We build deep-lane pallet racking and sell it, with its vehicles, from a catalogue to warehouse operators and integrators. We need a four-way pallet shuttle: it drives under a pallet in a lane, lifts it, carries it to a crossing and leaves at right angles without turning.

1. Volume: 120 a year. Works cost below €18,000 each, with battery and controls.
2. Load: 1,500 kg on an 800 x 1,200 mm Euro pallet, long side across the lane.
3. Lanes: flat running surfaces 60 mm wide, at the feet of upright guide faces that are 980 mm apart and 70 mm high. Pallet undersides stand 195 mm above the running surfaces. Pass under with at least 12 mm to spare; carry at least 15 mm above that height.
4. Crossings: the cross rails are level with the running surfaces, 50 mm wide, inner edges 930 mm apart, with a groove 15 x 15 mm along each inner edge. The guide faces are interrupted there. Whatever passes over the other direction's rails clears them by 5 mm.
5. The rack lift takes a vehicle up to 1,250 mm long and 380 kg.
6. Loaded speed at least 1.5 m/s both ways. Lifting within 3 s, changing direction within 2.5 s.
7. Emergency stop of category 1 to IEC 60204-1, within 1.8 m from full speed and load, with a button on all four sides.
8. 48 V battery, good for 90 minutes of loaded travel. It charges itself at our station, whose two flat plates stand 334 mm either side of the lane's middle, 15 to 40 mm above the running surfaces. Docking scatters by 10 mm.
9. Dusty, unheated halls, -10 to 40 °C.
10. With a dead battery, one person must be able to release it and tow it out, from whichever end can be reached.

# The design

**Height and load**

The shuttle weighs about 330 kg, so 1,830 kg rolls with a full pallet. Under a pallet at 195 mm, the deck's strips lie at 180 mm. To carry 15 mm above pallet height they must rise at least 30 mm; I take 37 mm. The whole lifting mechanism must fit under the deck.

**Two wheel sets, one lifting motor**

Eight 150 mm wheels run along the lane. Eight 120 mm wheels run across it, on a carriage that moves up and down in the chassis. If one platform raised the pallet and lowered the cross wheels together, a lifted pallet could never travel along the lane. The two movements need their own timing. A second lift motor would do that, but it costs another servo, drive and reducer, and the €18,000 aim speaks against it.

Instead, four cranks of 21 mm throw carry a roller on each face. The outer roller raises a deck. The inner one runs 110 degrees ahead and works the carriage. This gives three stations:

- 0 degrees: decks down, cross wheels 17 mm up.
- 140 degrees: decks up by 21 x (1 - cos 140°) = 37 mm, cross wheels back at 17 mm.
- 250 degrees: carriage down by 28 mm, so the lane wheels hang 11 mm above their surfaces.

**Turning four cranks together**

Connecting rods between the cranks would be cheap. But a rod lies in line with its cranks at 90 degrees, where it passes no torque and the load asks for most. So each side has a row of six spur gears, module 3, 34 teeth, 18 mm wide; the end gears are the cranks.

The decks weigh about 52 kg. The cranks need 1,552 x 9.81 x 0.021 = 320 N m, plus friction. A 750 W servo through 320:1 is rated at 400 N m there. At 3,000 rpm it turns the cranks at 56 degrees a second. With 400 N m shared by four crank trains, a tooth carries 100 / 0.051 = 1,960 N, or about 100 MPa at its root. The gears are 42CrMo4 with induction-hardened teeth.

The gear cases are milled from 6061 aluminium. In steel the two boxes would weigh about 30 kg more, which is over half of the mass in hand. Steel dowels pass the crank loads from cover to case.

**Keeping decks and carriage upright**

Each deck's load stands outside its rollers. If the pallet bears only on a strip's outer edge, 7.36 kN acts 89.5 mm from the track: 660 N m a side. Two long roller slides a side take 330 N m each, against a static rating of 840 N m.

The carriage is carried by its four rollers and only guided by bronze shoes on steel bars. Its two rails are 25 x 50 mm S355. With 4.3 kN at each roller, 229 mm from the middle of the wheels, the stress is about 120 MPa at the threaded holes and the sag 2 mm. The shoes have play for that tilt; close-fitting slides would bind.

**Driving both ways**

Each direction has a 1.2 kW servo, a right-angle reducer and 08B chains from 15 to 21 teeth. The cross motor rides on the carriage. On the chassis it would need jointed shafts to follow 42 mm of carriage travel.

I assume 2 % rolling drag, 360 N, and want 0.5 m/s², another 915 N. Along the lane this takes 1,275 x 0.075 / 1.4 = 68 N m at the reducer's output, where 36 is rated and 100 the peak; steady travel takes 19. Across it takes 55 N m, with 28 rated and 75 peak; steady travel takes 15. Both directions reach 1.68 m/s at 3,000 rpm.

Only the inner wheels are driven. The outer axles stand 0.5 mm higher, so the driven wheels keep their grip over a step. If four wheels carry everything, each takes 4.5 kN; the polyurethane treads are chosen for 500 kg. Four acetal rollers guide the shuttle in the lane, 977 mm over all. Flanges on the driven cross wheels guide it between the cross rails.

**A frame finished plate by plate**

A welded box would need milling on several sides after welding, on a machine that takes a frame a metre long. At 120 a year I prefer four laser-cut S355 plates: 10 mm sides and 15 mm cross members. Small fittings are welded to the loose plates first. Each plate is then milled and drilled flat, and the four are joined by grooves, dowels and M8 screws.

Sixteen axle units share one housing, axle and pair of sealed 6206 bearings. Decks, lid and brackets are laser-cut sheet. The four end covers are PC-ABS, 240 a year of each hand, which justifies two moulds. They have 3 mm walls, 1 degree of draft and a straight pull without slides; the one hole in a slanted wall is drilled afterwards.

**Power, stopping and leads**

Two 20 Ah lithium iron phosphate modules with heaters feed three servo drives. Spring-loaded brass bars at both ends meet the charging plates and give way by 14 mm.

Four buttons act on a safety relay. The drives brake at peak torque, and after 1.9 s the relay cuts power and the brakes close. Peak torque gives 100 x 1.4 / 0.075 = 1,870 N along the lane and 1,750 N across. Without help from drag that means 1.4 and 1.5 m.

Each end's leads pass through an open notch in the cross member, so an end plate comes off still wired once the two corner sensors are unplugged. The cross motor's and pallet sensors' cables hang in slack loops.

**Building and servicing it**

The chassis is bolted up, then the carriage goes in from below and the floor tray is screwed under it. The servo drives and switchgear go onto the tray next. The gearboxes, shafts and two gearmotors are timed on the bench and lowered in as one module. The lifting beams, wheels, batteries, control panel, end plates, decks and lid follow.

The lid alone opens the batteries, fuses and drives. Lane wheels and covers come off from outside. To change a cross wheel, the end plate must come off.

**Check against the brief**

1. Cost: not costed; it has to be before release. The single lift motor, flat plates and repeated axle units serve it.
2. 1,500 kg: not shown yet. The calculations above share the load evenly among the cranks, and even so leave the treads under a tenth in hand. Friction in the lift, and an off-centre load on gears, rails and treads, have to be worked out; a test with an off-centre load is still due.
3. Lane: met; 977 mm between faces 980 mm apart, 15 mm below the pallet for the 12 asked, 22 mm of carrying height for the 15 asked, so treads and beams may give 7 mm.
4. Crossing: met in the lane, where the cross wheels' flanges clear by 10 mm. On the cross rails the cross drive clears by 7 mm unloaded; the carriage's sag takes over 1 mm of that, so the treads may give less than 1 mm. Their give has to be worked out, and the drive set higher if under 5 mm is left; this is to be tested under load.
5. Length 1,132 mm of 1,250: met. Mass about 330 kg of 380: met as an estimate, to be weighed.
6. Speed 1.68 m/s for 1.5, lifting 2.5 s of 3, changing with a lifted pallet 2.0 s of 2.5: met, as a peak of 600 N m against 320 starts and stops the cranks within the 0.5 s left. Empty, with the decks down, a change takes 250 degrees and so 4.4 s: missed, unless the decks rise on the way to the crossing. Stored pallets can forbid that. Turned back from 0 degrees, the cranks would reach the same station in 110 degrees and 2.0 s, but the end stops bar that way, and without them an opened brake would let a loaded shuttle sink off its cross wheels. So the lift needs a gearmotor that turns the cranks at 250 / 2.5 = 100 degrees a second on average, starting and stopping included; its torque, size and cost have to be worked out, as the carriage leaves only 5 mm behind the present motor.
7. Stop: 1.5 m at worst by calculation, plus reaction time, which has to be worked out and may take 0.3 m, or 0.18 s; without drag, the stop across takes 1,830 x 1.68 / 1,750 = 1.76 s, so the relay waits 1.9 s; to be tested. Buttons on four sides: met.
8. Battery: 360 N x 1.68 m/s at an assumed efficiency of 75 % takes 810 W, so 1,920 Wh last 2.4 hours, where 1.5 are asked; starts, lifts, controls, heaters and cold cells have yet to be counted in; to be tested. Docking: the bars give 14 mm for 10 mm of scatter, but stand only 4 mm ahead of the buffers; the buyer must be asked whether the station leaves those free.
9. Cold and dust: the wheels' bearings are sealed and the battery heated; the drives' heat at 40 °C has to be worked out; to be tested.
10. Recovery: missed so far. A towing eye fits at either end, and each end plate has a 24 V socket that opens the brakes; with one at the rear only, a shuttle reached from the front would stay locked. In the lane the open brakes also let the pallet sink onto the rack. From there only the decks' weight turns the cranks, with 52 x 9.81 x 0.021 x sin 73° = 10 N m, or 0.03 N m at the motor. The idling motor and reducer will probably hold that, and the decks then rub under every pallet on the way out. A way to lower them without the battery, from either end, has to be worked out. With the decks down, the pull is 330 x 9.81 x 0.02 = 65 N, plus what the idling drive takes. On the cross rails the pallet stays up and the pull is 360 N, more than one person should keep up by hand; a hand winch or the like has to be worked out. The shuttle moves sideways there, and its sides still need a towing eye and a socket each.

Some other weak spots stay open. With the cross wheels down, the pallet pushes the cranks onward with 300 N m; the brake holds that with 3.2 x 320 = 1,020 N m, and end stops lie 3 degrees further. A failed lift motor stops both lifting and changing direction; the way to lower the decks must work then too. On the cross wheels the decks always stand up, so even an empty shuttle cannot cross under stored pallets; whether it ever has to is a question for the buyer. The end buffers are for creep speed only. A loaded shuttle that overran at full speed would bring 1,830 x 1.68² / 2 = 2,580 J to the lane's end and could throw its pallet off the rack. A safety-rated speed check ahead of each end must therefore trip the emergency stop. This is missed so far: its sensors, the marks on the rack that they read, and the marks' distance from the end, which is 1.5 m plus the way covered in the reaction time, have to be worked out. That distance needs a drive that still brakes. With a failed one the shuttle runs 1.68 x 1.9 = 3.2 m before the relay closes the brakes, and about 1.4 m more on them; so either the marks stand 4.6 m ahead, or the check closes the brakes at once. The sensors add cost.

The model below still lacks the speed check, the faster lift, a way to lower the decks without the battery, the towing eyes and sockets on the sides, and a hand winch or the like for towing on the cross rails. All five hold up its release.

design.py (build123d, millimetres) builds the pieces and their assembly, and ends with product, the parts list, where each made piece names the folder of its shop programs. Its other words: bodies: what moves as one, the first standing still; joins: how the copies of a body hold; joints: a tree, each at 0 in the pose drawn; stops: copies that meet at the end of a range; loops: pins that close a linkage; couples: gears, screws, belts and cables; rolls: how it runs on the floor; springs: their two ends; cables: drawn only; order: each copy with the way it comes from, and how far; show: about six seconds of the product at work; along: threaded on before the wire is fixed; carries: the load of its use; yearly: how many are made in a year; spec: the ratings, loads, sizes and flows of such a product; drives: what moves each axis; tools: tool points with their payload. Part 1 of 5:

FILE: design.py
"""Four-way pallet shuttle for 1,500 kg.

Eight lane wheels carry it along y, guided by four rollers; eight cross wheels on a carriage, four of them flanged, carry it along x.
One servo turns four cranks: their outer rollers raise the two decks, their inner rollers press the carriage down and lift the chassis.
"""
from functools import cache
from math import acos, asin, atan2, cos, degrees, hypot, pi, radians, sin, sqrt, tan

from build123d import *


# Threads: pitch, clearance hole, and head (diameter, height, key) by size
PITCH = {3: 0.5, 4: 0.7, 5: 0.8, 6: 1.0, 8: 1.25, 10: 1.5, 12: 1.75}
CLEAR = {3: 3.4, 4: 4.5, 5: 5.5, 6: 6.6, 8: 9, 10: 11}
CAP_HEAD = {4: (7, 4, 3), 5: (8.5, 5, 4), 6: (10, 6, 5), 8: (13, 8, 6), 10: (16, 10, 8)}
BUTTON_HEAD = {3: (5.7, 1.65, 2), 4: (7.6, 2.2, 2.5), 5: (9.5, 2.75, 3), 6: (10.5, 3.3, 4), 8: (14, 4.4, 5), 10: (17.5, 5.5, 6)}
SUNK_HEAD = {4: (9, 2.5, 2.5), 5: (11.2, 3.1, 3), 6: (13.4, 3.7, 4), 8: (17.9, 4.95, 5)}
SIDES, LEAD_IN = (1, -1), 0.5

# Chassis: two side plates and two cross members, each machined flat and then bolted together
PLATE = 10  # side plates, end beams and ties
SIDE_X, SIDE_END, SIDE_Z = 421, 507, (26, 163)  # outer face, half length, lower and upper edge
MEMBER_Y, MEMBER_T, MEMBER_Z = 395, 15, (20, 156)  # inner face, thickness, and lower and upper edge in the middle
MEMBER_MIDDLE, MEMBER_OUT = MEMBER_Y + MEMBER_T / 2, MEMBER_Y + MEMBER_T
MEMBER_GROOVE = MEMBER_T + 1  # in the side plates; a member lies against its inner wall, and a dowel sets its height
CORNER_SCREW_Z, CORNER_DOWEL_Z, CORNER_SINK, CORNER_THREAD_L = (37, 125, 151), 108, (15, 4.6), 18
FRAME_DOWEL, DOWEL_OUT, DOWEL_PLAY, DOWEL_FLOAT = (8, 24), 8.5, 0.04, 2  # pressed into one piece, it slides in a hole or slot of the other
END_T, END_X, END_Z, END_BEND = 5, 457, (14, 151), 7.5
END_Y = SIDE_END + END_T
END_SCREW_Z, END_DOWEL_Z, END_DOWEL = (45, 140), 98, (5, 16)
TRAY_T, TRAY_X, TRAY_RIM, TRAY_RIM_Y, TRAY_BEND = 5, 281, 30, 350, 5
TRAY_SCREW_X = (-200, 0, 200)
END_THREAD_L, MEMBER_THREAD_L = 14, 14
SHIM_T = 1  # chosen from 0.5 to 1.5 at assembly, to suit the sawn cases and the welded ties
TRUNK_NOTCH = (-33, 141, 90)  # cable way in the cross members, open so that an end plate comes off wired: x, floor, width
STRUT_XZ, STRUT_D = (287, 146), 16  # from the cross members to the end plates, beside the buffers
LIFTING_X, LIFTING_BOSS, LIFTING_THREAD = 150, (25, 30), (12, 22)  # for four eye bolts to DIN 580, with the lid off
BORING_STOCK, END_STOCK, SEAT_DEPTH = 2, 1, 1  # axle holes, bolted ends and seats are milled to size

# Bearing seats are this much tight: N7 in steel and in aluminium, k5 on a shaft; more in acetal
# A bearing with both rings pressed into metal loses about 0.02 of its play, and so is bought with clearance C3
SEAT_GRIP, ALLOY_GRIP, SHAFT_GRIP, PLASTIC_GRIP = 0.014, 0.02, 0.01, 0.08

# Axle unit; z = 0 is the face that the housing is screwed to
AXLE_BEARING = (30, 62, 16)  # 6206
AXLE_BEARING_Z = (-8, 18)
SPIGOT_D, SPIGOT_HOLE, HOUSING_D, HOUSING_FLANGE = 69.96, 70, 96, 6
HOUSING_PCD, HOUSING_ANGLE = 84, 65  # keeps the screws away from the chassis' cross members
AXLE_END, AXLE_FLANGE, AXLE_THREAD = -36, (36, 45), (25, 1.5)  # thread for a KM 5 locknut
AXLE_KEY_Z, LOCKNUT_Z, LOCKNUT_H = -17, -28, 7

# Wheels
WHEEL_W, WHEEL_GAP, DISC_T = 40, 16, 11
TREAD_EDGE_R = 2
RIM_GROOVES, RIM_GROOVE_DEPTH = ((8, 12), (28, 32)), 1  # key the tread, which is cast on its hub
PILOT_D, WHEEL_PCD, WHEEL_PHASE = 30, 58, 15
LANE_D, LANE_HUB_D, LANE_Y = 150, 110, (194.5, 370)
LANE_Z = LANE_D / 2
CROSS_D, CROSS_HUB_D, CROSS_X, CROSS_LIFTED = 120, 94, (225, 348), 17
CROSS_Z = CROSS_D / 2 + CROSS_LIFTED
WHEEL_FLANGE = (134, 5.5, 1.5)  # on the inner cross wheels, running between the cross rails: diameter, thickness, relief at the rim
FREE_AXLE_RISE = 0.5  # of the outer axles, so that the driven inner wheels keep their grip over a step in the rail
ROLLER_D, ROLLER_H, ROLLER_XY, ROLLER_Z = 55, 24, (461, 478), 22  # guide rollers; underside of their brackets
ROLLER_CAP_D, ROLLER_CAP_Z, ROLLER_FLATS = 44, (26, 37), 41
ROLLER_BEARING, PIN_THREAD = (15, 32, 9), (10, 1)  # 6002

# Chain drives: roller chain 08B to ISO 606
CHAIN_PITCH, CHAIN_ROLLER, CHAIN_PLATE, CHAIN_SEAT, TOOTH_W = 12.7, 8.5, 11.8, 4.35, 7.2
WHEEL_TEETH, DRIVE_TEETH = 21, 15
WHEEL_SPROCKET_L, DRIVE_SPROCKET_L, DRIVE_SET_SCREW_Z = 20, 17, 12.5
CHAIN_IN = -LOCKNUT_Z - TOOTH_W / 2  # from a plate's outer face to the middle of its chain
TENSIONER_OFFSET, LANE_TENSIONER_Z, CROSS_TENSIONER_Z = 68, 118, 59.5  # taut with 86 and 98 links
LANE_TAKE_UP, CROSS_TAKE_UP = (106, 122), (57, 66)  # lowest and highest place that the slots allow
TENSIONER_NECK, TENSIONER_STUD = (14, 10.7, 8), (10, 26)  # diameter, flats and length; thread and whole length
CHAIN_GUIDE_X, CHAIN_GUIDE, CHAIN_GUIDE_SCREW_X = (-120, 170), (25, 10), (-100, 25, 150)  # under the top run of each cross chain

# Shafts and parallel keys 8 x 7 to DIN 6885
SHAFT_D, KEY_W, KEY_H, KEY_SEAT, KEY_SLOT = 25, 8, 7, 4, 3.3
SHORT_KEY, SPROCKET_KEY, GEAR_KEY, COUPLING_KEY, REDUCER_KEY, LIFT_KEY = 14, 22, 45, 63, 70, 90
SPROCKET_KEY_IN = SPROCKET_KEY / 2 + 2.5  # from the shaft's end
COUPLING_X, COUPLING_D, COUPLING_L, COUPLING_STEP, SHAFT_GAP = -100, 44, 134, 35, 1
LANE_STUB_END, LINK_SEAT_D = 401, SHAFT_D + 0.04
CROSS_SHAFT_X, CROSS_SHAFT_Z = 66, 64

# Lift gearboxes; u runs along the row of gears, v up
MODULE, GEAR_TEETH, GEAR_W, BACKLASH = 3, 34, 18, 0.2  # the teeth are hardened by induction to 56 HRC
GEAR_STEP, GEAR_X, GEAR_Z = MODULE * GEAR_TEETH, 337, 105
GEAR_U = [(k - 2.5) * GEAR_STEP for k in range(6)]
CRANK_Y, LANE_SHAFT_Y, LINK_Y = GEAR_U[5], GEAR_U[2], GEAR_U[3]
TRUNNION_U, IDLER_U = [GEAR_U[k] for k in (0, 3, 5)], [GEAR_U[k] for k in (1, 2, 4)]
CASE_W, CASE_H, CASE_WALL, GEAR_ROOM_D = 50, 122, 15, 112
CASE_T, CASE_L, CASE_THREAD_L, CASE_END_THREAD_L = CASE_W - CASE_WALL, 2 * (MEMBER_Y - SHIM_T), 15, 20
CASE_COVER_L = CASE_L - 2
TRUNNION_BEARING, IDLER_BEARING, STUB_BEARING = (60, 85, 13), (50, 72, 12), (25, 42, 9)  # 6912, 6910, 6905
TRUNNION_D, STUB_JOURNAL_D = [bearing[0] + SHAFT_GRIP for bearing in (TRUNNION_BEARING, STUB_BEARING)]
IDLER_BOSS_D = IDLER_BEARING[0] - 0.01  # a sliding fit: the load on this ring stands still
TRUNNION_SEAT_D, STUB_SEAT_D = [bearing[1] - ALLOY_GRIP for bearing in (TRUNNION_BEARING, STUB_BEARING)]
TRUNNION_L, TRUNNION_LIP_D, STUB_LIP_D = 54, 78, 36
IDLER_WASHER, IDLER_RING, IDLER_GROOVE = (50.1, 62, 3), (68, 74.9, 1.25), (75, 1.3)  # one holds the inner ring under the cover, one the outer in its gear
IDLER_SHOULDER = (56, CASE_T - IDLER_WASHER[2] - IDLER_BEARING[2])
TIMING_D, TIMING_DEPTH, TIMING_R = 4, 6, (40, 62)  # holes in gear and case, joined by a gauge with two pins while the idlers go in
CASE_SCREWS = [(u, v) for u in (-2 * GEAR_STEP, 0, 2 * GEAR_STEP) for v in (-46, 46)] + [(-320, 0), (320, 0)]
CASE_DOWELS, DOWEL = [(-306, 46), (306, 46)], (10, 35)  # they pass the cranks' load from cover to case; the cover has a hole for the first and a slot for the second
DOWEL_D, DOWEL_HOLE = DOWEL[0] + SHAFT_GRIP, DOWEL[0] - ALLOY_GRIP  # pressed into the case, m6 in N7
CASE_END_V, CASE_END_SINK = (-31, -9, 29), (15, 8.5)  # three screws in each end, with play in the cross member
CASE_PIN_V, CASE_PIN = (-49, 46), (10, 40)  # each end hangs on its lower dowel; the upper one stands in an upright slot and only takes the torque
CASE_PIN_D, CASE_PIN_HOLE = CASE_PIN[0] + SHAFT_GRIP, CASE_PIN[0] - ALLOY_GRIP  # m6 in N7
CASE_STAYS, STAY_THREAD = [(-GEAR_STEP, 46), (GEAR_STEP, 46)], 10  # screws that hold the reducer plate
CASE_COVER_HOLES = [(6, CASE_SCREWS, 11), (STAY_THREAD, CASE_STAYS, 17)]  # screw, places, counterbore
CASE_CABLE_U, CASE_CABLE_D = GEAR_U[4], 20
THROW, PIN_LEAD = 21, 110  # the carriage pin runs ahead of the deck pin
LIFTED, CHANGED = 360 - 2 * PIN_LEAD, 360 - PIN_LEAD  # crank angles: pallet up; cross wheels down
OVERRUN = 3  # from the first and the last station to the end stops
LIFT_RANGE = [-OVERRUN, CHANGED + OVERRUN]
STOP_R, STOP_LUG, STOP_GROOVE = 40, (12, 8), (14, 8)  # a lug on each idler runs in an arc in the cover: diameter and height; width and depth
FOLLOWER_D, FOLLOWER_W, FOLLOWER_THREAD, FOLLOWER_SHANK = 32, 14, (12, 1.5), (12, 25)  # KR 32; its stud's plain and whole length
FOLLOWER_MOUTH = FOLLOWER_SHANK[0] + FOLLOWER_THREAD[1]  # reamed a pitch deeper than the plain shank, so that the stud seats on its shoulder
TRACK_T = 15
TRACK_SLOT = (2 * THROW + FOLLOWER_D + 2, FOLLOWER_D + 0.2)
TRACK_X = GEAR_X + TRUNNION_L / 2 + 3  # inner face of the deck tracks
DECK_PIN_Z = GEAR_Z - THROW
CARRIAGE_PIN_Z = GEAR_Z - THROW * cos(radians(PIN_LEAD))
DECK_TRACK_W, DECK_TRACK_H, TRACK_THREAD_L = 92, 78, 14
CARRIAGE_TRACK, CARRIAGE_TRACK_FOOT, CARRIAGE_TRACK_SCREW = (96, 64), (136, 18), 58
FLAG_X, FLAG_T, FLAG_HUB, SWITCH_R, STAND_X = -261.5, 12, 44, 36, -222  # 1 mm from the switches' faces
FLAG_ANGLE = 180 - LIFTED / 2
SWITCH_ANGLES = [FLAG_ANGLE + a for a in (0, LIFTED, CHANGED)]

# Roller slides of size 20 for the decks, whose load stands outside their followers
SLIDE_H, SLIDE_RAIL, SLIDE_BLOCK = 30, (20, 148, 21), (44, 106)  # width, length, height
SLIDE_RAIL_SCREWS, SLIDE_HOLES = (-45, -15, 15, 45), (32, 50)
SEAT_PLAY = (0.1, 2)  # the part that is fitted first is located by its seat's walls; the other follows it
DECK_SLIDE_Y, DECK_SLIDE_Z, RAIL_SCREW_SINK = 326, 90, (11, 3.5)
DECK_BLOCK_Z = DECK_SLIDE_Z - THROW

# Plain guides for the carriage: greased bronze shoes on steel bars, with play for the sag of its rails under load
GUIDE_X, GUIDE_BAR_Z, SHOE_Z = 250, 93, 101
GUIDE_BAR, GUIDE_BAR_SCREWS = (20, 120, 15), (-45, 0, 45)  # width, length, thickness
SHOE, SHOE_HOLES, SHOE_PLAY = (44, 60, 20), (32, 36), (0.15, 0.2)  # at each flank, and at the floor

# Carriage
BEAM_Y, BEAM_X, BEAM_Z = 448, 402, (26, 126)  # outer face, half length, lower and upper edge
KEY_HOLE = 8  # for the key that tightens a screw behind a plate
RAIL_X, RAIL_Z, RAIL_THREAD_L = (283, 308), (26, 76), 15
RAIL_END_X, RAIL_END_Z, RAIL_END_THREAD_L, RAIL_DOWEL_XZ = 292, (37, 63), 23, (301, 50)  # two screws and a dowel hold an end beam to each end
TIE_Y, TIE_Z = 371, (52, 129)  # outer face
BLOCK_W, BLOCK_T, BLOCK_LIP_D, BLOCK_BEARING = 76, 16, 41, (25, 47, 12)  # 6005
BLOCK_SEAT_D = BLOCK_BEARING[1] - ALLOY_GRIP
TIE_SLOT = 38  # clears the bearing's inner ring

# Servo motors with an 80 mm flange, and their right-angle reducers
MOTOR_W, MOTOR_SPIGOT, MOTOR_PCD, MOTOR_SHAFT, MOTOR_FLANGE = 80, 70, 90, 19, 8
TRAVEL_MOTOR_L, LIFT_MOTOR_L = 190, 160
TRAVEL_REDUCER = (80, 84, 100, 60, 10)  # across, along the output, axis to motor flange, screw spacing, corner radius
LIFT_REDUCER = (110, 100, 140, 80, 25)
REDUCER_PILOT, REDUCER_SPIGOT = 60, (59.98, 4)
LANE_BOLT, LIFT_BOLT = (6, 90), (8, 110)  # through the reducers from inboard; without them a gearmotor swings up on its shaft, and its motor comes off
LANE_RATIO, CROSS_RATIO, LIFT_RATIO = 10, 8, 320
REDUCER_X = RAIL_X[0] - 2 - PLATE  # face of the reducer plate
CROSS_KEY_Y = TIE_Y - PLATE - TRAVEL_REDUCER[1] / 2

# Decks and lid
DECK_X, DECK_Y, DECK_Z, DECK_T, DECK_BEND = 470, 518.5, 176, 3, 2  # the lid is as long; its lips clear the bay panels by 1.5
CREASE_X, DECK_SLOPE, SKIRT_Z, SKIRT_RETURN, LIP, WHEEL_CLEAR = 361, 4.5, 137.5, 17, 13, 3
SEAM_X, SEAM_GAP = (180, 232), 2  # at the ends and in the middle
WINDOW_XY, WINDOW_D, WINDOW_STUD = (239, -347), 30, 22
STRIP_X, STRIP_Y, STRIP_T = (362, 464), DECK_Y - 2, 4
TRACK_SCREW_X = TRACK_X + TRACK_T / 2
FLANGE_THREADS, WEB_THREADS = [(441, y) for y in (-445, -149, 149, 445)], [(TRACK_SCREW_X, y) for y in (-445, 445)]
STRIP_SCREWS = FLANGE_THREADS + WEB_THREADS
TRACK_SCREW_HOLES = {256: 14, 283: 11}  # y and diameter
LIFT_BEAM_FLANGE, LIFT_BEAM_Y = (364, 460, 8), 470
WEB_T, WEB_EAR = 15, (302, 380, 30)  # its ears carry the slide blocks: from y to y, down to z
WEB_RELIEF_R = 27  # over the lane drive's sprocket, 5 clear of its hub
WEB_X = SIDE_X - PLATE + 2 * SEAT_DEPTH - SLIDE_H - WEB_T  # inner face
LID_T, LID_BEND, LID_Z, LID_SCREW_XY, CUP_BORE = 2, 2, (162, 166), (165.5, 491), 17
LID_EARTH_XY = (-49, -55)
LID_RIB_X, LID_RIB_T, LID_RIB_Z = 110, 5, 149
TAB_W, TAB_END = 24, 478

# Covers, as the front right one; d is the depth in front of the end plate
COVER_D, COVER_WALL, COVER_DRAFT, COVER_NOSE_R, COVER_EDGE_R = 40, 3, 1, 14, (2, 1)  # edges outside and within
COVER_PLAN = [(146, 0), (147, 20.5), (253, COVER_D), (447, COVER_D), (459, 0)]
COVER_FRONT = [(140, 12), (395, 12), (423, 24), (465, 24), (465, 165), (351, 165), (140, 141)]
BROW_Z, BROW_ANGLE = 136, 42
COVER_SCREWS = [(283, 124), (259, 24)]
LENS = [(262, 100), (270, 45), (275, 45), (273, 91.5), (433, 127), (433, 132)]
LENS_T, LENS_R = 5, 1.5
BUFFER_XZ, BUFFER_D, BUFFER_L = (368, 83), 50, 40
BUFFER_STUD = (10, 12)  # with a buffer off, the thread in its seat takes a towing eye
EYE_XZ = (424, 98)  # the sensor window
MARKER, MARKER_D, MARKER_Z, MARKER_STEM = (12, 40, 1.5), 17, 53, 8
SHUT_OFF = 5  # the ends of the notches in the rim lean by this angle
CONTACT_X, CONTACT_L, CONTACT_BAR_L, CONTACT_SCREW, CONTACT_Z, CONTACT_WEB = 334, 120, 76, 24, 25, 2
CONTACT_THREAD_L, CONTACT_HOLE, BUSH_FLANGE, LUG_T, LUG_L = 7.2, 7.5, 1, 1, 15
CONTACT_SECTION = [(17, CONTACT_WEB), (17, 11), (20, 14), (28, 14), (36, 6), (36, CONTACT_WEB)]  # z, d
CONTACT_TRAVEL, CONTACT_PLAY, CONTACT_PIN, CONTACT_PIN_X = 14, 0.3, (6, 40), 50  # the bars spring back flush with the cover
CONTACT_PIN_HOLE = CONTACT_PIN[0] - 0.02  # m6 in P7: this fit alone holds the pins in the end plate
CONTACT_FOOT, CONTACT_EAR = (41, 16), (5, (21, 33), 4)  # inner x and depth; length, z and thickness
CONTACT_SPRING = (0.8, 8.8, 8, 32)  # wire, outside, active coils, free length
LIGHT_BOARD, LIGHT_BOARD_HOLES, LIGHT_BOARD_AT, LIGHT_BOARD_D = (130, 18), [(-58, 4), (58, 4)], (337, 116.5, 11.5), 27
BOARD_SCREW_L = 9.5
LIGHT_BOARD_PLUGS = [(-44, 3), (44, 3)]  # on its back
BOARD_T = 1.6

# Sensor bays; x and z as in the front one
BAY_T, BAY_X, BAY_Z = 3, 160, (103, 151)
BAY_SCREWS, BAY_SMALL_SCREWS = [(-151, 129), (151, 129)], [(-92, 143), (-92, 116), (59, 141)]
BAY_NOTCH = (131, 114, 11)  # x, z, width
STOP_XZ, LAMP_XZ, RESET_XZ, PANEL_HOLE, LAMP_HOLE = (-58, 134), (-3, 138), (30, 131), 22.3, 16.3
SCANNER_XZ, SCANNER, SCANNER_SCREW = (96.5, 127), (51, 32, 40), 14
DOME_XZ, DOME_D = (-100, 56), 90
SENSOR, SENSOR_SCREW, SENSOR_PLUG_D = (46, 22, 32), 15, 20  # distance sensor; depth of its plug
BAY_SENSOR_XZ, SHELF_T = (44, 95), 2
SENSOR_BRACKET_SCREWS, READER_BRACKET_SCREWS = [(39, 60), (58, 68), (58, 56)], [(-10, 68), (10, 68)]
SHELF_SCREW_D, READER, READER_Z, READER_D, READER_SCREW = 20, (32, 12, 22), 48, 23, 10
READER_LENS_D, READER_LENS_Z, READER_PANE = 8, 3, (22, 6)
SIDE_SENSOR_YZ, SIDE_STOP_Z = (482, 123), 57
BUTTON_WINDOW, BUTTON_SEAT = (-76, 48, 115), (40, 3)  # the buttons clamp 3 mm: x, x and z of the end plate's notch; the side plate's disc
HUB_XZ, HUB, HUB_SCREW = (35, 100), (160, 28, 18), (72, 8)
COVER_CABLE_XZ, CABLE_HOLE, PLUG_HOLE = (157, 27), 18, 17
KEY_SWITCH_XZ, RESCUE_XZ = (122, 30), (85, 30)  # the key switch is only at the rear, a rescue socket at both ends

# Electrics: middle x, y, then width, length, height and turn about z
BATTERY_X, BATTERY_Y, BATTERY = (-196, -42), -218, (150, 235, 118)  # two modules; the left one slides to where the right one stood, and lifts out
BATTERY_EARS = [(x, k * (BATTERY[1] / 2 + 10)) for x, k in ((25, -1), (50, -1), (25, 1), (62, 1))]
BATTERY_SCREWS = [(x + a, BATTERY_Y + b) for x in BATTERY_X for a, b in BATTERY_EARS]
ON_TRAY = {"Fuse holder": (-119, 0, 66, 40, 50, 0), "Isolator": (-40, 0, 50, 54, 50, -90), "Contactor": (130, 0, 50, 54, 50, 0),
           "Precharge relay": (92, 0, 18, 54, 50, 0), "Control fuse": (32, 4, 30, 40, 50, 0), "Link fuse": (166, -118, 34, 40, 45, 0),
           "Brake chopper": (166, -245, 34, 130, 45, 0), "Brake relay": (130, 312, 26, 50, 50, 0), "Shorting relay": (139, 76, 26, 50, 50, -90),
           "Lane drive": (125, -210, 40, 150, 100, 0), "Cross drive": (104, 185, 36, 130, 100, 0), "Lift drive": (146, 185, 36, 130, 100, 0)}
ON_PANEL = {"Controller": (-10, 190, 90, 90, 72, 0), "Safety relay": (-82, 190, 45, 90, 80, 0),
            "Wi-Fi client": (-122, 190, 28, 90, 80, 0), "Converter": (-157, 190, 36, 90, 85, 0)}
EAR, EAR_T = 14, 3
TERMINAL, SOCKET = (7, 3), (-2, 18)  # of these devices: in from the end, down from the top
PANEL, PANEL_T, MOUNT_H = (-116, 190, 314, 164), 4, 15
PANEL_MOUNTS = [(PANEL[0] + a * 143, PANEL[1] + b * 70) for a in SIDES for b in SIDES]
PANEL_Z = MEMBER_Z[0] + MOUNT_H
BOARD_XY, BOARD, STANDOFF_L, STANDOFF_HOLE = (-224, 190), (90, 100), 12, 4.2
BOARD_HOLES = [(a * 40, b * 45) for a in SIDES for b in SIDES]
BOARD_PLUGS = {"Converter": (28, 33), "Wi-Fi client": (28, 14), "Safety relay": (28, 0), "Controller": (28, -16),
               "switch 1": (24, -38), "switch 2": (0, -38), "switch 3": (-24, -38)}
HOOD_T, HOOD_W, HOOD_H, HOOD_FALL, HOOD_EAVES = 2, 108, 100, 4, 4  # over the board, which lies under the left deck's seam
HOOD_X, HOOD_FOOT, HOOD_SCREWS = (-49, -26, 26, 52), 15, [(x, k * 63) for x in (-18, 18) for k in SIDES]  # from the board's middle: back, feet, walls' and roof's end
STAND_SCREWS = [(STAND_X + 22, LINK_Y + b * 35) for b in SIDES]
GUARD = [(-172, -78), (-26, -78), (-16, -62), (80, -62), (95, -94), (161, -94), (161, 94), (-172, 94)]  # over the two shafts
GUARD_T, GUARD_POST_L, GUARD_TRIM = 2, 110, (86, 128, 8)  # middle, length and width of the trim on both edges of the cable window
GUARD_WINDOWS = [(63, 182, 76), (-119, 70, 44)]  # for the cables and for the fuses: middle, length and width
GUARD_POSTS = [(-163, 0), (-120, 86), (40, 86), (110, -86)]
GUARD_SLOTS = [(x, k * 52) for x in range(-12, 157, 24) for k in SIDES]


# ---------------------------------------------------------------- modelling aids

UP, DOWN = (Align.CENTER, Align.CENTER, Align.MIN), (Align.CENTER, Align.CENTER, Align.MAX)
X, Y, Z = Vector(1, 0, 0), Vector(0, 1, 0), Vector(0, 0, 1)
CUT = Mode.SUBTRACT


def on(origin, normal, across=None):
    """A place whose z stands on a face, with its x along `across`."""
    return Location(Plane(origin, x_dir=across, z_dir=normal))


def polar(r, angle):
    return r * cos(radians(angle)), r * sin(radians(angle))


def circle_of(d, count=4, start=45):
    return [polar(d / 2, start + k * 360 / count) for k in range(count)]


def grid(w, h, at=(0, 0)):
    return [(at[0] + a * w / 2, at[1] + b * h / 2) for a in SIDES for b in SIDES]


def level(points, z):
    return [(x, y, z) for x, y in points]


def both_ways(half):
    """An outline from its half on +x."""
    return half + [(-x, y) for x, y in reversed(half) if x]


def outline(points, plane=Plane.XY, radius=0):
    with BuildSketch(plane) as sketch:
        Polygon(*points, align=None)
        if radius:
            fillet(sketch.vertices(), radius)
    return sketch.sketch


def profile(corners):
    """The half section (r, z) of a turned piece from its corners (d, z) or (d, z, chamfer)."""
    points = []
    for k, (d, z, *cut) in enumerate(corners):
        here = Vector(d / 2, z)
        ways = [(Vector(c[0] / 2, c[1]) - here).normalized() for c in (corners[k - 1], corners[(k + 1) % len(corners)])]
        points += [here + way * cut[0] for way in ways] if cut else [here]
    return [(round(p.X, 4), round(p.Y, 4)) for p in points]


def turned(corners, mode=Mode.ADD):
    revolve(outline(profile(corners), Plane.XZ), Axis.Z, mode=mode)


def tube(bore, d, length, edge=0.5):
    return [(bore, 0, edge), (d, 0, edge), (d, length, edge), (bore, length, edge)]


def folded(points, t, r, plane):
    """The section of a bent sheet from the corners of its outside; the metal lies to the right of their run."""
    outer = [Vector(p) for p in points]
    normals = [(b - a).normalized().cross(Z) for a, b in zip(outer, outer[1:])]
    inner = [p + (m + n) * (t / (1 + m.dot(n))) for p, m, n in zip(outer, normals[:1] + normals, normals + normals[-1:])]
    with BuildSketch(plane) as sketch:
        Polygon(*outer, *reversed(inner), align=None)
        for corners, radius in ((outer, r + t), (inner, r)):
            fillet([v for v in sketch.vertices() if any((Vector(v) - p).length < 1e-6 for p in corners[1:-1])], radius)
    return sketch.sketch


def block(x, y, z, mode=Mode.ADD):
    with Locations((sum(x) / 2, sum(y) / 2, min(z))):
        Box(abs(x[1] - x[0]), abs(y[1] - y[0]), abs(z[1] - z[0]), align=UP, mode=mode)


def bosses(d, height, places):
    with Locations(*places):
        Cylinder(d / 2, height, align=UP)


def bores(d, depth, places):
    with Locations(*places):
        Cylinder(d / 2, depth, align=DOWN, mode=CUT)


def seats(d, depth, places):
    """Bores with a lead-in."""
    bores(d, depth, places)
    with Locations(*places):
        Cone(d / 2, d / 2 + LEAD_IN, LEAD_IN, align=DOWN, mode=CUT)


def blind_threads(size, depth, places):
    bores(size, depth, places)
    bores(size - PITCH[size], depth + 3 * PITCH[size], places)


def countersinks(size, depth, places):
    d, height, _ = SUNK_HEAD[size]
    bores(CLEAR[size], depth, places)
    with Locations(*places):
        Cone(size / 2, d / 2, height, align=DOWN, mode=CUT)


def slots(d, depth, places, turn=0):
    """For dowels; they run along x, or at that angle to it."""
    with BuildSketch(*[Plane(Pos(*p)) for p in places]) as slot:
        SlotCenterToCenter(DOWEL_FLOAT, d + DOWEL_PLAY, rotation=turn)
    extrude(slot.sketch, -depth, mode=CUT)


def circles(d, points):
    """Holes in the sketch at hand."""
    with Locations(*points):
        Circle(d / 2, mode=CUT)


def hexagon(across, z):
    with BuildSketch(Plane.XY.offset(z)) as sketch:
        RegularPolygon(across / 2, 6, major_radius=False)
    return sketch.sketch


def key_seat(d, z, length):
    """A closed keyway on the +x side of a shaft along z."""
    with BuildSketch(Plane((d / 2 - KEY_SEAT, 0, z), x_dir=Z, z_dir=X)) as seat:
        SlotOverall(length, KEY_W)
    extrude(seat.sketch, KEY_H, mode=CUT)


def keyway(d, z):
    block((0, d / 2 + KEY_SLOT), (-KEY_W / 2, KEY_W / 2), z, CUT)


def pitch_radius(teeth):
    return CHAIN_PITCH / (2 * sin(pi / teeth))


def tip_radius(teeth):
    return round(CHAIN_PITCH * (0.6 + 1 / tan(pi / teeth))) / 2


def sprocket_outline(teeth, z=0):
    """Roller seats, and flanks struck from the next roller."""
    r, tip, flank, half = pitch_radius(teeth), tip_radius(teeth), CHAIN_PITCH - CHAIN_SEAT, 180 / teeth
    top = half - degrees(acos((tip ** 2 + r ** 2 - flank ** 2) / (2 * tip * r)))
    foot = Vector(polar(r, half)) - Y * CHAIN_SEAT
    foot_r, foot_angle = foot.length, degrees(atan2(foot.Y, foot.X))
    with BuildSketch(Plane.XY.offset(z)) as sketch:
        with BuildLine():
            for a in (2 * half * k for k in range(teeth)):
                RadiusArc(polar(foot_r, a - foot_angle), polar(tip, a + top), -flank)
                ThreePointArc(polar(tip, a + top), polar(tip, a), polar(tip, a - top))
                RadiusArc(polar(tip, a - top), polar(foot_r, a + foot_angle), -flank)
                ThreePointArc(polar(foot_r, a + foot_angle), polar(r - CHAIN_SEAT, a + half), polar(foot_r, a + 2 * half - foot_angle))
        make_face()
    return sketch.sketch


@cache
def gear_outline():
    """Involute teeth of 20 degrees, one of them on +x."""
    r, step = GEAR_STEP / 2, 360 / GEAR_TEETH
    base, tip, root = r * cos(radians(20)), r + MODULE, r - 1.25 * MODULE
    involute = lambda radius: tan(acos(base / radius)) - acos(base / radius)
    half = lambda radius: degrees((pi * MODULE - BACKLASH) / (4 * r) + involute(r) - involute(radius))
    radii = [base + (tip - base) * f for f in (0, 0.1, 0.3, 0.6, 1)]
    foot = half(base) + 0.6
    with BuildSketch(Plane.XY.offset(-GEAR_W / 2)) as sketch:
        with BuildLine():
            for a in (step * k for k in range(GEAR_TEETH)):
                for side in SIDES:
                    Line(polar(root, a + side * foot), polar(base, a + side * half(base)))
                    Spline(*[polar(radius, a + side * half(radius)) for radius in radii])
                ThreePointArc(polar(tip, a - half(tip)), polar(tip, a), polar(tip, a + half(tip)))
                ThreePointArc(polar(root, a + foot), polar(root, a + step / 2), polar(root, a + step - foot))
        make_face()
    return sketch.sketch


# ---------------------------------------------------------------- chassis

def axles(places, z):
    """The inner pair is driven."""
    return [(s * u, z + rise) for s in SIDES for u, rise in zip(places, (0, FREE_AXLE_RISE))]


def pair(at, du=0, dv=0):
    return [(at[0] + k * du, at[1] + k * dv) for k in SIDES]


LANE_AXLES, CROSS_AXLES = axles(LANE_Y, LANE_Z), axles(CROSS_X, CROSS_Z)
HOUSING_SCREWS = grid(*polar(HOUSING_PCD, HOUSING_ANGLE))
LANE_TENSIONERS = [(LANE_SHAFT_Y + s * TENSIONER_OFFSET, LANE_TENSIONER_Z) for s in SIDES]
CROSS_TENSIONERS = [(CROSS_SHAFT_X + s * TENSIONER_OFFSET, CROSS_TENSIONER_Z) for s in SIDES]
DECK_RAIL_SCREWS = [(e * DECK_SLIDE_Y, DECK_SLIDE_Z + v) for e in SIDES for v in SLIDE_RAIL_SCREWS]
GUIDE_SCREWS = [(s * GUIDE_X, GUIDE_BAR_Z + v) for s in SIDES for v in GUIDE_BAR_SCREWS]
DECK_RAIL_SEAT, DECK_BLOCK_SEAT, GUIDE_SEAT = SLIDE_RAIL[0] + SEAT_PLAY[1], SLIDE_BLOCK[0] + SEAT_PLAY[0], GUIDE_BAR[0] + SEAT_PLAY[0]
CORNER_SCREWS, CORNER_DOWELS = [(e * MEMBER_MIDDLE, z) for e in SIDES for z in CORNER_SCREW_Z], pair((0, CORNER_DOWEL_Z), du=MEMBER_MIDDLE)
SIDE_SENSOR_SCREWS = [(e * SIDE_SENSOR_YZ[0] + k * SENSOR_SCREW, SIDE_SENSOR_YZ[1]) for e in SIDES for k in SIDES]
CASE_X = [s * GEAR_X - CASE_WALL / 2 for s in SIDES]
CASE_END_SCREWS, CASE_PIN_ROUNDS, CASE_PIN_SLOTS = ([(x, GEAR_Z + v) for x in CASE_X for v in vs] for vs in (CASE_END_V, CASE_PIN_V[:1], CASE_PIN_V[1:]))
CROSS_REDUCER_SCREWS = grid(TRAVEL_REDUCER[3], TRAVEL_REDUCER[3], (CROSS_SHAFT_X, CROSS_SHAFT_Z))
SIDE_END_THREADS = [on((e * SIDE_END, z, PLATE / 2), X * e) for e in SIDES for z in END_SCREW_Z]
SIDE_END_DOWELS = [on((e * SIDE_END, END_DOWEL_Z, PLATE / 2), X * e) for e in SIDES]
END_DOWEL_DEPTH = END_DOWEL[1] - END_T + 3
MEMBER_END, FRAME_DOWEL_DEPTH = SIDE_X - PLATE + SEAT_DEPTH, FRAME_DOWEL[1] - DOWEL_OUT + 3
MEMBER_THREADS = [on((x, MEMBER_Z[0], MEMBER_T / 2), -Y) for x in TRAY_SCREW_X]
MEMBER_END_THREADS = [on((s * MEMBER_END, z, MEMBER_T / 2), X * s) for s in SIDES for z in CORNER_SCREW_Z]
MEMBER_END_DOWELS = [on((s * MEMBER_END, CORNER_DOWEL_Z, MEMBER_T / 2), X * s) for s in SIDES]
STRUT_L = SIDE_END - MEMBER_OUT


def housing_screws(places):
    return [(u + a, v + b) for u, v in places for a, b in HOUSING_SCREWS]


def tensioner_slots(tensioners, take_up):
    """Slots in the sketch at hand; they hold the studs by their flats."""
    with Locations(*[(u, sum(take_up) / 2) for u, _ in tensioners]):
        SlotOverall(take_up[1] - take_up[0] + TENSIONER_NECK[0] + 3.5, CLEAR[10], rotation=90, mode=CUT)


def grooves(u, width):
    """Two shallow seats across a plate's inner face."""
    for s in SIDES:
        block((s * u - width / 2, s * u + width / 2), (0, DECK_Z), (0, SEAT_DEPTH), CUT)


def mirrored_plate(plate, t):
    with BuildPart() as part:
        add(mirror(plate, Plane.XY.offset(t / 2), mode=Mode.PRIVATE))
    return part.part


def deck_top(x):
    return DECK_Z - max(CREASE_X - x, 0) * tan(radians(DECK_SLOPE))


@cache
def side_plate_blank():
    low, top = SIDE_Z
    with BuildPart() as part:
        with BuildSketch():
            Polygon(*both_ways([(430, low), (445, ROLLER_Z - 2), (SIDE_END, ROLLER_Z - 2), (SIDE_END, top)]), align=None)
            circles(SPIGOT_HOLE - BORING_STOCK, LANE_AXLES)
            circles(BUTTON_SEAT[0], [(0, SIDE_STOP_Z)])
            tensioner_slots(LANE_TENSIONERS, LANE_TAKE_UP)
        extrude(amount=PLATE)
    return part.part


@cache
def make_side_plate():
    """The right one; z = 0 is its inner face."""
    with BuildPart() as part:
        add(side_plate_blank())
        grooves(DECK_SLIDE_Y, DECK_RAIL_SEAT)
        grooves(MEMBER_Y + MEMBER_GROOVE / 2, MEMBER_GROOVE)
        for d, points in ((SPIGOT_HOLE, LANE_AXLES), (6, housing_screws(LANE_AXLES)), (CLEAR[6], DECK_RAIL_SCREWS), (CLEAR[4], SIDE_SENSOR_SCREWS),
                          (CLEAR[8], CORNER_SCREWS)):
            bores(d, PLATE, level(points, PLATE))
        bores(*RAIL_SCREW_SINK, level(DECK_RAIL_SCREWS, PLATE))
        bores(*CORNER_SINK, level(CORNER_SCREWS, PLATE))
        slots(FRAME_DOWEL[0], PLATE, level(CORNER_DOWELS, PLATE))
        blind_threads(5, END_THREAD_L, SIDE_END_THREADS)
        bores(END_DOWEL[0], END_DOWEL_DEPTH, SIDE_END_DOWELS)
    return part.part


@cache
def make_left_side_plate():
    return mirrored_plate(make_side_plate(), PLATE)


@cache
def make_button_seat():
    return make_round(PANEL_HOLE, BUTTON_SEAT[0] - 0.2, BUTTON_SEAT[1])


@cache
def member_blank():
    (low, top), end, notch_top = MEMBER_Z, MEMBER_END + END_STOCK, RAIL_Z[1] + 19
    trunk_x, trunk_floor, trunk_w = TRUNK_NOTCH
    with BuildPart() as part:
        with BuildSketch():
            Polygon(*both_ways([(300, low), (300, SIDE_Z[0]), (end, SIDE_Z[0]), (end, SIDE_Z[1]), (280, SIDE_Z[1]), (190, top)]), align=None)
            with Locations(*[(s * sum(RAIL_X) / 2, notch_top / 2) for s in SIDES]):
                RectangleRounded(RAIL_X[1] - RAIL_X[0] + 8, notch_top, 5, mode=CUT)
            with Locations((CROSS_SHAFT_X, notch_top / 2)):
                SlotOverall(notch_top, 34, rotation=90, mode=CUT)
            with Locations(*[(s * (WEB_X + WEB_T / 2), SIDE_Z[1]) for s in SIDES]):
                RectangleRounded(WEB_T + 8, 92, 5, mode=CUT)
            with Locations((trunk_x, top)):
                RectangleRounded(trunk_w, 2 * (top - trunk_floor), 5, mode=CUT)
            with Locations((-140, 82), (-30, 82), (165, 82)):
                RectangleRounded(84, 60, 15, mode=CUT)
        extrude(amount=MEMBER_T)
    return part.part


@cache
def make_front_member():
    """z = 0 is its inner face."""
    with BuildPart() as part:
        add(member_blank())
        block((-MEMBER_END, MEMBER_END), (0, DECK_Z), (0, MEMBER_T), Mode.INTERSECT)
        grooves(GUIDE_X, GUIDE_SEAT)
        for d, points in ((CLEAR[6], GUIDE_SCREWS), (CLEAR[8], CASE_END_SCREWS), (CASE_PIN[0] + DOWEL_PLAY, CASE_PIN_ROUNDS)):
            bores(d, MEMBER_T, level(points, MEMBER_T))
        bores(*CASE_END_SINK, level(CASE_END_SCREWS, MEMBER_T))
        slots(CASE_PIN[0], MEMBER_T, level(CASE_PIN_SLOTS, MEMBER_T), turn=90)
        blind_threads(5, MEMBER_THREAD_L, MEMBER_THREADS)
        blind_threads(8, CORNER_THREAD_L, MEMBER_END_THREADS)
        bores(FRAME_DOWEL[0], FRAME_DOWEL_DEPTH, MEMBER_END_DOWELS)
    return part.part


@cache
def make_rear_member():
    return mirrored_plate(make_front_member(), MEMBER_T)


@cache
def make_lifting_boss():
    side, height = LIFTING_BOSS
    with BuildPart() as part:
        Box(side, side, height, align=DOWN)
        blind_threads(*LIFTING_THREAD, [(0, 0, 0)])
    return part.part


@cache
def make_strut():
    with BuildPart() as part:
        Cylinder(STRUT_D / 2, STRUT_L, align=UP)
        blind_threads(6, END_THREAD_L, [(0, 0, STRUT_L)])
    return part.part


@cache
def make_roller_bracket():
    with BuildPart() as part:
        with BuildSketch():
            Circle(ROLLER_CAP_D / 2)
            Rectangle(ROLLER_XY[0] - SIDE_X, ROLLER_CAP_D, align=(Align.MAX, Align.CENTER))
            circles(PIN_THREAD[0], [(0, 0)])
        extrude(amount=PLATE)
    return part.part


END_SCREWS = [(s * (SIDE_X - PLATE / 2), z) for s in SIDES for z in END_SCREW_Z]
HUB_SCREWS = [(HUB_XZ[0] + k * HUB_SCREW[0], HUB_XZ[1] + HUB_SCREW[1]) for k in SIDES]
SCANNER_SCREWS, EYE_SCREWS = pair(SCANNER_XZ, du=SCANNER_SCREW), pair(EYE_XZ, dv=SENSOR_SCREW)
BUFFERS = pair((0, BUFFER_XZ[1]), du=BUFFER_XZ[0])
EYE_SINKS = [on((x, z, -END_T), -Z) for x, z in EYE_SCREWS]
STRUTS, END_DOWELS = pair((0, STRUT_XZ[1]), du=STRUT_XZ[0]), pair((0, END_DOWEL_Z), du=SIDE_X - PLATE / 2)
CONTACT_PINS = [p for s in SIDES for p in pair((s * CONTACT_X, CONTACT_Z), du=CONTACT_PIN_X)]
END_REAMED = {END_DOWEL[0]: END_DOWELS, CONTACT_PIN_HOLE: CONTACT_PINS}
WHEEL_KEY_HOLES = [(s * x, CROSS_Z) for s in SIDES for x in (CROSS_X[0] + WHEEL_PCD / 2, CROSS_X[1] - WHEEL_PCD / 2)]
END_THREADS = {3: BAY_SMALL_SCREWS, 5: BAY_SCREWS,
               4: [(s * x, z) for s in SIDES for x, z in COVER_SCREWS] + SENSOR_BRACKET_SCREWS + READER_BRACKET_SCREWS + HUB_SCREWS}
CABLE_HOLES = pair((0, BAY_NOTCH[1]), du=BAY_NOTCH[0]) + pair((0, COVER_CABLE_XZ[1]), du=COVER_CABLE_XZ[0]) + [SCANNER_XZ]
TAB_THREADS = [on((s * LID_SCREW_XY[0], END_Z[1], LID_SCREW_XY[1] - END_Y), Y) for s in SIDES]


@cache
def make_end_plate():
    """z = 0 is its outer face. Two tabs, bent inward, carry the lid."""
    (low, top), relief, (left, right, sill) = END_Z, END_Z[1] - END_T - END_BEND - 3, BUTTON_WINDOW
    with BuildPart() as part:
        with BuildSketch():
            Polygon(*both_ways([(395, low), (423, SIDE_Z[0]), (END_X, SIDE_Z[0]), (END_X, 160), (CREASE_X, 160), (190, top)]), align=None)
            with Locations(*[(s * LID_SCREW_XY[0], top) for s in SIDES]):
                RectangleRounded(TAB_W + 2 * END_T, 2 * (top - relief), 2, mode=CUT)
            with Locations(*pair((0, low), du=10)):
                RectangleRounded(9, 6, 2, mode=CUT)
            with Locations(((left + right) / 2, top)):
                RectangleRounded(right - left, 2 * (top - sill), 4, mode=CUT)
            circles(LAMP_HOLE, [DOME_XZ])
            circles(CABLE_HOLE, CABLE_HOLES)
            circles(PANEL_HOLE, [RESCUE_XZ])
            circles(PLUG_HOLE, pair((0, SIDE_SENSOR_YZ[1]), du=SIDE_X + SENSOR_PLUG_D))
            circles(CLEAR[5], END_SCREWS)
            circles(CLEAR[6], STRUTS)
            circles(CLEAR[10], BUFFERS)
            circles(KEY_HOLE, WHEEL_KEY_HOLES)
            circles(CLEAR[4], SCANNER_SCREWS)
            for d, points in (*END_THREADS.items(), *END_REAMED.items()):
                circles(d, points)
        extrude(amount=-END_T)
        for s in SIDES:
            tab = [(relief, 0), (top, 0), (top, TAB_END - END_Y)]
            extrude(folded(tab, END_T, END_BEND, Plane.YZ.offset(s * LID_SCREW_XY[0])), TAB_W / 2, both=True)
        bores(5, END_T, TAB_THREADS)
        countersinks(4, END_T, EYE_SINKS)
    return part.part


@cache
def make_rear_end_plate():
    with BuildPart() as part:
        add(make_end_plate())
        bores(PANEL_HOLE, END_T, level([KEY_SWITCH_XZ], 0))
    return part.part


@cache
def make_buffer_seat():
    return make_round(BUFFER_STUD[0], BUFFER_D, PLATE)


def ears(device):
    x, y, _, length, _, turn = device
    return pair((x, y), *polar((length + EAR) / 2, 90 + turn))


TRAY_SCREWS = [(x, e * MEMBER_MIDDLE) for e in SIDES for x in TRAY_SCREW_X]
TRAY_SINKS = [on((x, y, -TRAY_T), -Z) for x, y in TRAY_SCREWS + GUARD_POSTS]
TRAY_THREADS = {5: BATTERY_SCREWS + PANEL_MOUNTS + STAND_SCREWS, 4: [p for device in ON_TRAY.values() for p in ears(device)]}


@cache
def make_floor_tray():
    """z = 0 is its upper face. The openings let the cross drive sink with the carriage."""
    rim, end = TRAY_RIM - TRAY_T, MEMBER_OUT + 3
    with BuildPart() as part:
        extrude(folded([(TRAY_X, rim), (TRAY_X, -TRAY_T), (-TRAY_X, -TRAY_T), (-TRAY_X, rim)], TRAY_T, TRAY_BEND, Plane.XZ), end, both=True)
        with BuildSketch(Plane.XY.offset(-TRAY_T)):
            with Locations(*grid(2 * TRAY_X, 2 * end)):
                Rectangle(4 * (TRAY_T + TRAY_BEND), 2 * (end - TRAY_RIM_Y))
            with Locations((-60, 326)):
                RectangleRounded(346, 104, 6)
            with Locations((CROSS_SHAFT_X, -359)):
                RectangleRounded(92, 38, 6)
            with Locations(*pair((CROSS_SHAFT_X, 0), dv=end)):
                RectangleRounded(30, 12, 3)
        extrude(amount=TRAY_RIM, mode=CUT)
        countersinks(5, TRAY_T, TRAY_SINKS)
        for size, points in TRAY_THREADS.items():
            bores(size, TRAY_T, points)
    return part.part


# ---------------------------------------------------------------- axle units and wheels

SEAT_D, HOUSING_BORE, RING_W = AXLE_BEARING[0], AXLE_BEARING[1] - SEAT_GRIP, AXLE_BEARING[2]
AXLE_D, PIN_D = SEAT_D + SHAFT_GRIP, ROLLER_BEARING[0] + SHAFT_GRIP
HOUSING_IN, HOUSING_OUT = AXLE_BEARING_Z[0], AXLE_BEARING_Z[1] + RING_W
WHEEL_FACE = WHEEL_GAP + WHEEL_W

HOUSING = [(HOUSING_BORE, HOUSING_IN, 0.5), (SPIGOT_D, HOUSING_IN, 1), (SPIGOT_D, 0), (HOUSING_D, 0, 0.5), (HOUSING_D, HOUSING_FLANGE, 0.5),
           (72, HOUSING_FLANGE), (72, HOUSING_OUT, 0.5), (HOUSING_BORE, HOUSING_OUT, 0.5), (HOUSING_BORE, AXLE_BEARING_Z[1]),
           (55, AXLE_BEARING_Z[1]), (55, HOUSING_IN + RING_W), (HOUSING_BORE, HOUSING_IN + RING_W)]
AXLE_RELIEF = (22.5, -29, -26)
AXLE = [(0, AXLE_END), (AXLE_THREAD[0], AXLE_END, 1), (AXLE_THREAD[0], AXLE_RELIEF[1]), AXLE_RELIEF[:2], AXLE_RELIEF[::2], (AXLE_D, AXLE_RELIEF[2], 0.5),
        (AXLE_D, HOUSING_OUT), (38, HOUSING_OUT), (38, AXLE_FLANGE[0]), (72, AXLE_FLANGE[0], 0.5), (72, AXLE_FLANGE[1], 0.5),
        (PILOT_D - 0.04, AXLE_FLANGE[1]), (PILOT_D - 0.04, WHEEL_FACE, 0.5), (0, WHEEL_FACE)]
BEARING_SPACER = tube(SEAT_D + 0.2, 38, AXLE_BEARING_Z[1] - HOUSING_IN - RING_W)
AXLE_SLEEVE = tube(SEAT_D + 0.2, 38, WHEEL_SPROCKET_L)
WHEEL_SPROCKET = [(SEAT_D, 0, 0.5), (2 * tip_radius(WHEEL_TEETH), 0), (2 * tip_radius(WHEEL_TEETH), TOOTH_W), (48, TOOTH_W),
                  (48, WHEEL_SPROCKET_L - 1.5, 0.5), (40, WHEEL_SPROCKET_L - 1.5), (40, WHEEL_SPROCKET_L), (SEAT_D, WHEEL_SPROCKET_L, 0.5)]
DRIVE_HUB_D = 44
DRIVE_SPROCKET = [(SHAFT_D, 0, 0.5), (2 * tip_radius(DRIVE_TEETH), 0), (2 * tip_radius(DRIVE_TEETH), TOOTH_W), (DRIVE_HUB_D, TOOTH_W),
                  (DRIVE_HUB_D, DRIVE_SPROCKET_L, 0.5), (SHAFT_D, DRIVE_SPROCKET_L, 0.5)]
DRIVE_SET_SCREW = on((0, DRIVE_HUB_D / 2, DRIVE_SET_SCREW_Z), Y)
ROLLER_SEAT = (ROLLER_BEARING[1] - PLASTIC_GRIP, 2 * ROLLER_BEARING[2] + 1)
ROLLER = [(ROLLER_SEAT[0], 0, 0.5), (ROLLER_D, 0, 1.5), (ROLLER_D, ROLLER_H, 1.5), (26, ROLLER_H), (26, ROLLER_SEAT[1]), ROLLER_SEAT]
PIN_RELIEF, PIN_SHOULDER = (8.4, 0, 1.3), 2 * ROLLER_BEARING[2] + 2
ROLLER_PIN = [(0, -PLATE), (PIN_THREAD[0], -PLATE, 0.7), (PIN_THREAD[0], PIN_RELIEF[1]), PIN_RELIEF[:2], PIN_RELIEF[::2], (PIN_D, PIN_RELIEF[2], 0.3),
              (PIN_D, PIN_SHOULDER), (20, PIN_SHOULDER), (20, ROLLER_CAP_Z[0]), (ROLLER_CAP_D, ROLLER_CAP_Z[0], 0.5), (ROLLER_CAP_D, ROLLER_CAP_Z[1] - 3.5),
              (ROLLER_CAP_D - 5, ROLLER_CAP_Z[1] - 1.2), (ROLLER_CAP_D - 16, ROLLER_CAP_Z[1]), (0, ROLLER_CAP_Z[1])]


@cache
def make_axle_housing():
    with BuildPart() as part:
        turned(HOUSING)
        bores(CLEAR[6], HOUSING_FLANGE, level(HOUSING_SCREWS, HOUSING_FLANGE))
    return part.part


@cache
def make_axle():
    with BuildPart() as part:
        turned(AXLE)
        bores(6, AXLE_FLANGE[1] - AXLE_FLANGE[0], level(circle_of(WHEEL_PCD, start=0), AXLE_FLANGE[1]))
        key_seat(SEAT_D, AXLE_KEY_Z, SHORT_KEY)
    return part.part


@cache
def make_bearing_spacer():
    with BuildPart() as part:
        turned(BEARING_SPACER)
    return part.part


@cache
def make_axle_sleeve():  # stands in for the sprocket on a free axle
    with BuildPart() as part:
        turned(AXLE_SLEEVE)
    return part.part


@cache
def make_wheel_sprocket():
    with BuildPart() as part:
        turned(WHEEL_SPROCKET)
        extrude(sprocket_outline(WHEEL_TEETH), WHEEL_SPROCKET_L, mode=Mode.INTERSECT)
        keyway(SEAT_D, (0, WHEEL_SPROCKET_L))
    return part.part


@cache
def make_drive_sprocket():
    with BuildPart() as part:
        turned(DRIVE_SPROCKET)
        extrude(sprocket_outline(DRIVE_TEETH), DRIVE_SPROCKET_L, mode=Mode.INTERSECT)
        keyway(SHAFT_D, (0, DRIVE_SPROCKET_L))
        bores(5, DRIVE_HUB_D / 2, [DRIVE_SET_SCREW])
    return part.part


HUB_SCREW_SINK = (11, CAP_HEAD[6][1])


def rim_section(d):
    floor = d - 2 * RIM_GROOVE_DEPTH
    return [(d, 0), *[corner for a, b in RIM_GROOVES for corner in ((d, a), (floor, a), (floor, b), (d, b))], (d, WHEEL_W)]


def hub_section(d, flanged=False):
    floor, (rim, t, relief) = WHEEL_W - DISC_T, WHEEL_FLANGE
    back = [(d - 12, -t, 0.5), (rim, -t, 1), (rim, -relief), (CROSS_D, 0)] if flanged else [(d - 12, 0, 0.5)]
    return back + rim_section(d) + [(PILOT_D, WHEEL_W), (PILOT_D, floor, 0.5), (d - 12, floor)]


@cache
def make_hub(d, flanged=False):
    screws = level(circle_of(WHEEL_PCD, start=0), WHEEL_W)
    with BuildPart() as part:
        turned(hub_section(d, flanged))
        bores(CLEAR[6], DISC_T, screws)
        bores(*HUB_SCREW_SINK, screws)
    return part.part


@cache
def make_tyre(d, hub, flanged=False):
    """Cast and cured on the blasted and primed rim; against a flange its edge is square."""
    with BuildPart() as part:
        turned([(d, 0), (d, WHEEL_W), *reversed(rim_section(hub))])
        edges = part.edges().filter_by(GeomType.CIRCLE).group_by(SortBy.RADIUS)[-1].sort_by(Axis.Z)
        fillet(edges[1:] if flanged else edges, TREAD_EDGE_R)
    return part.part


def make_lane_hub():
    return make_hub(LANE_HUB_D)


def make_cross_hub():
    return make_hub(CROSS_HUB_D)


def make_flanged_hub():
    return make_hub(CROSS_HUB_D, True)


def make_lane_tyre():
    return make_tyre(LANE_D, LANE_HUB_D)


def make_cross_tyre():
    return make_tyre(CROSS_D, CROSS_HUB_D)


def make_flanged_tyre():
    return make_tyre(CROSS_D, CROSS_HUB_D, True)


@cache
def make_guide_roller():
    with BuildPart() as part:
        turned(ROLLER)
    return part.part


@cache
def make_roller_pin():
    """z = 0 is the bracket's top. Its shoulder clamps both inner rings and the shim; the cap has two flats for a spanner."""
    with BuildPart() as part:
        turned(ROLLER_PIN)
        for s in SIDES:
            block((-ROLLER_CAP_D / 2, ROLLER_CAP_D / 2), (s * ROLLER_FLATS / 2, s * ROLLER_CAP_D), ROLLER_CAP_Z, CUT)
    return part.part


# ---------------------------------------------------------------- lift gearboxes and shafts

CASE_END_THREADS = [on((e * CASE_L / 2, v, CASE_T / 2), X * e) for e in SIDES for v in CASE_END_V]
CASE_PIN_HOLES, CASE_PIN_DEPTH = [on((e * CASE_L / 2, v, CASE_T / 2), X * e) for e in SIDES for v in CASE_PIN_V], CASE_PIN[1] - MEMBER_T + 3
TOOTH_TIP_D = GEAR_STEP + 2 * MODULE
CRANK_HOLES = [polar(THROW, k * PIN_LEAD / 2 + 90 / GEAR_TEETH) for k in SIDES]  # a quarter tooth off, so that one crank serves both ends
LINK_STUB_END = GEAR_X + TRUNNION_L / 2
LINK_ANGLE = PIN_LEAD / 2 - 90 / GEAR_TEETH
GEAR_ANGLES = [LINK_ANGLE if k % 2 else LINK_ANGLE - PIN_LEAD for k in range(6)]  # of each gear's +x from straight down
TIMING_HOLES = [(u + TIMING_R[1] * sin(radians(a)), -TIMING_R[1] * cos(radians(a)), CASE_T) for u, a in zip(GEAR_U, GEAR_ANGLES)
                if u in TRUNNION_U + IDLER_U[:1]]  # an idler goes in with its lug pointing at the nearest one
GEAR_TIMING_HOLE = (TIMING_R[0], 0, GEAR_W / 2)
STOP_REACH = OVERRUN - 2 * degrees(asin((STOP_GROOVE[0] - STOP_LUG[0]) / (4 * STOP_R)))  # the lug runs past the middle of its groove's round end
STOP_ARCS = [(GEAR_U[k], GEAR_ANGLES[k] - 90 - way * STOP_REACH, way * (CHANGED + 2 * STOP_REACH)) for k, way in ((1, 1), (2, -1), (4, -1))]  # middle, start, sweep


def gear_blank(bore):
    d, end, shoulder = TRUNNION_D, TRUNNION_L / 2, CASE_W / 2 - CASE_WALL
    half = [(bore, end, 0.5) if bore else (0, end), (d, end, 1), (d, shoulder), (66, shoulder), (66, GEAR_W / 2), (TOOTH_TIP_D, GEAR_W / 2)]
    return [(c[0], -c[1], *c[2:]) for c in half] + half[::-1]


def link_section(start):
    seat = LINK_STUB_END - TRUNNION_L
    return [(0, start), (SHAFT_D, start, 1), (SHAFT_D, seat), (LINK_SEAT_D, seat), (LINK_SEAT_D, LINK_STUB_END, 1), (0, LINK_STUB_END)]
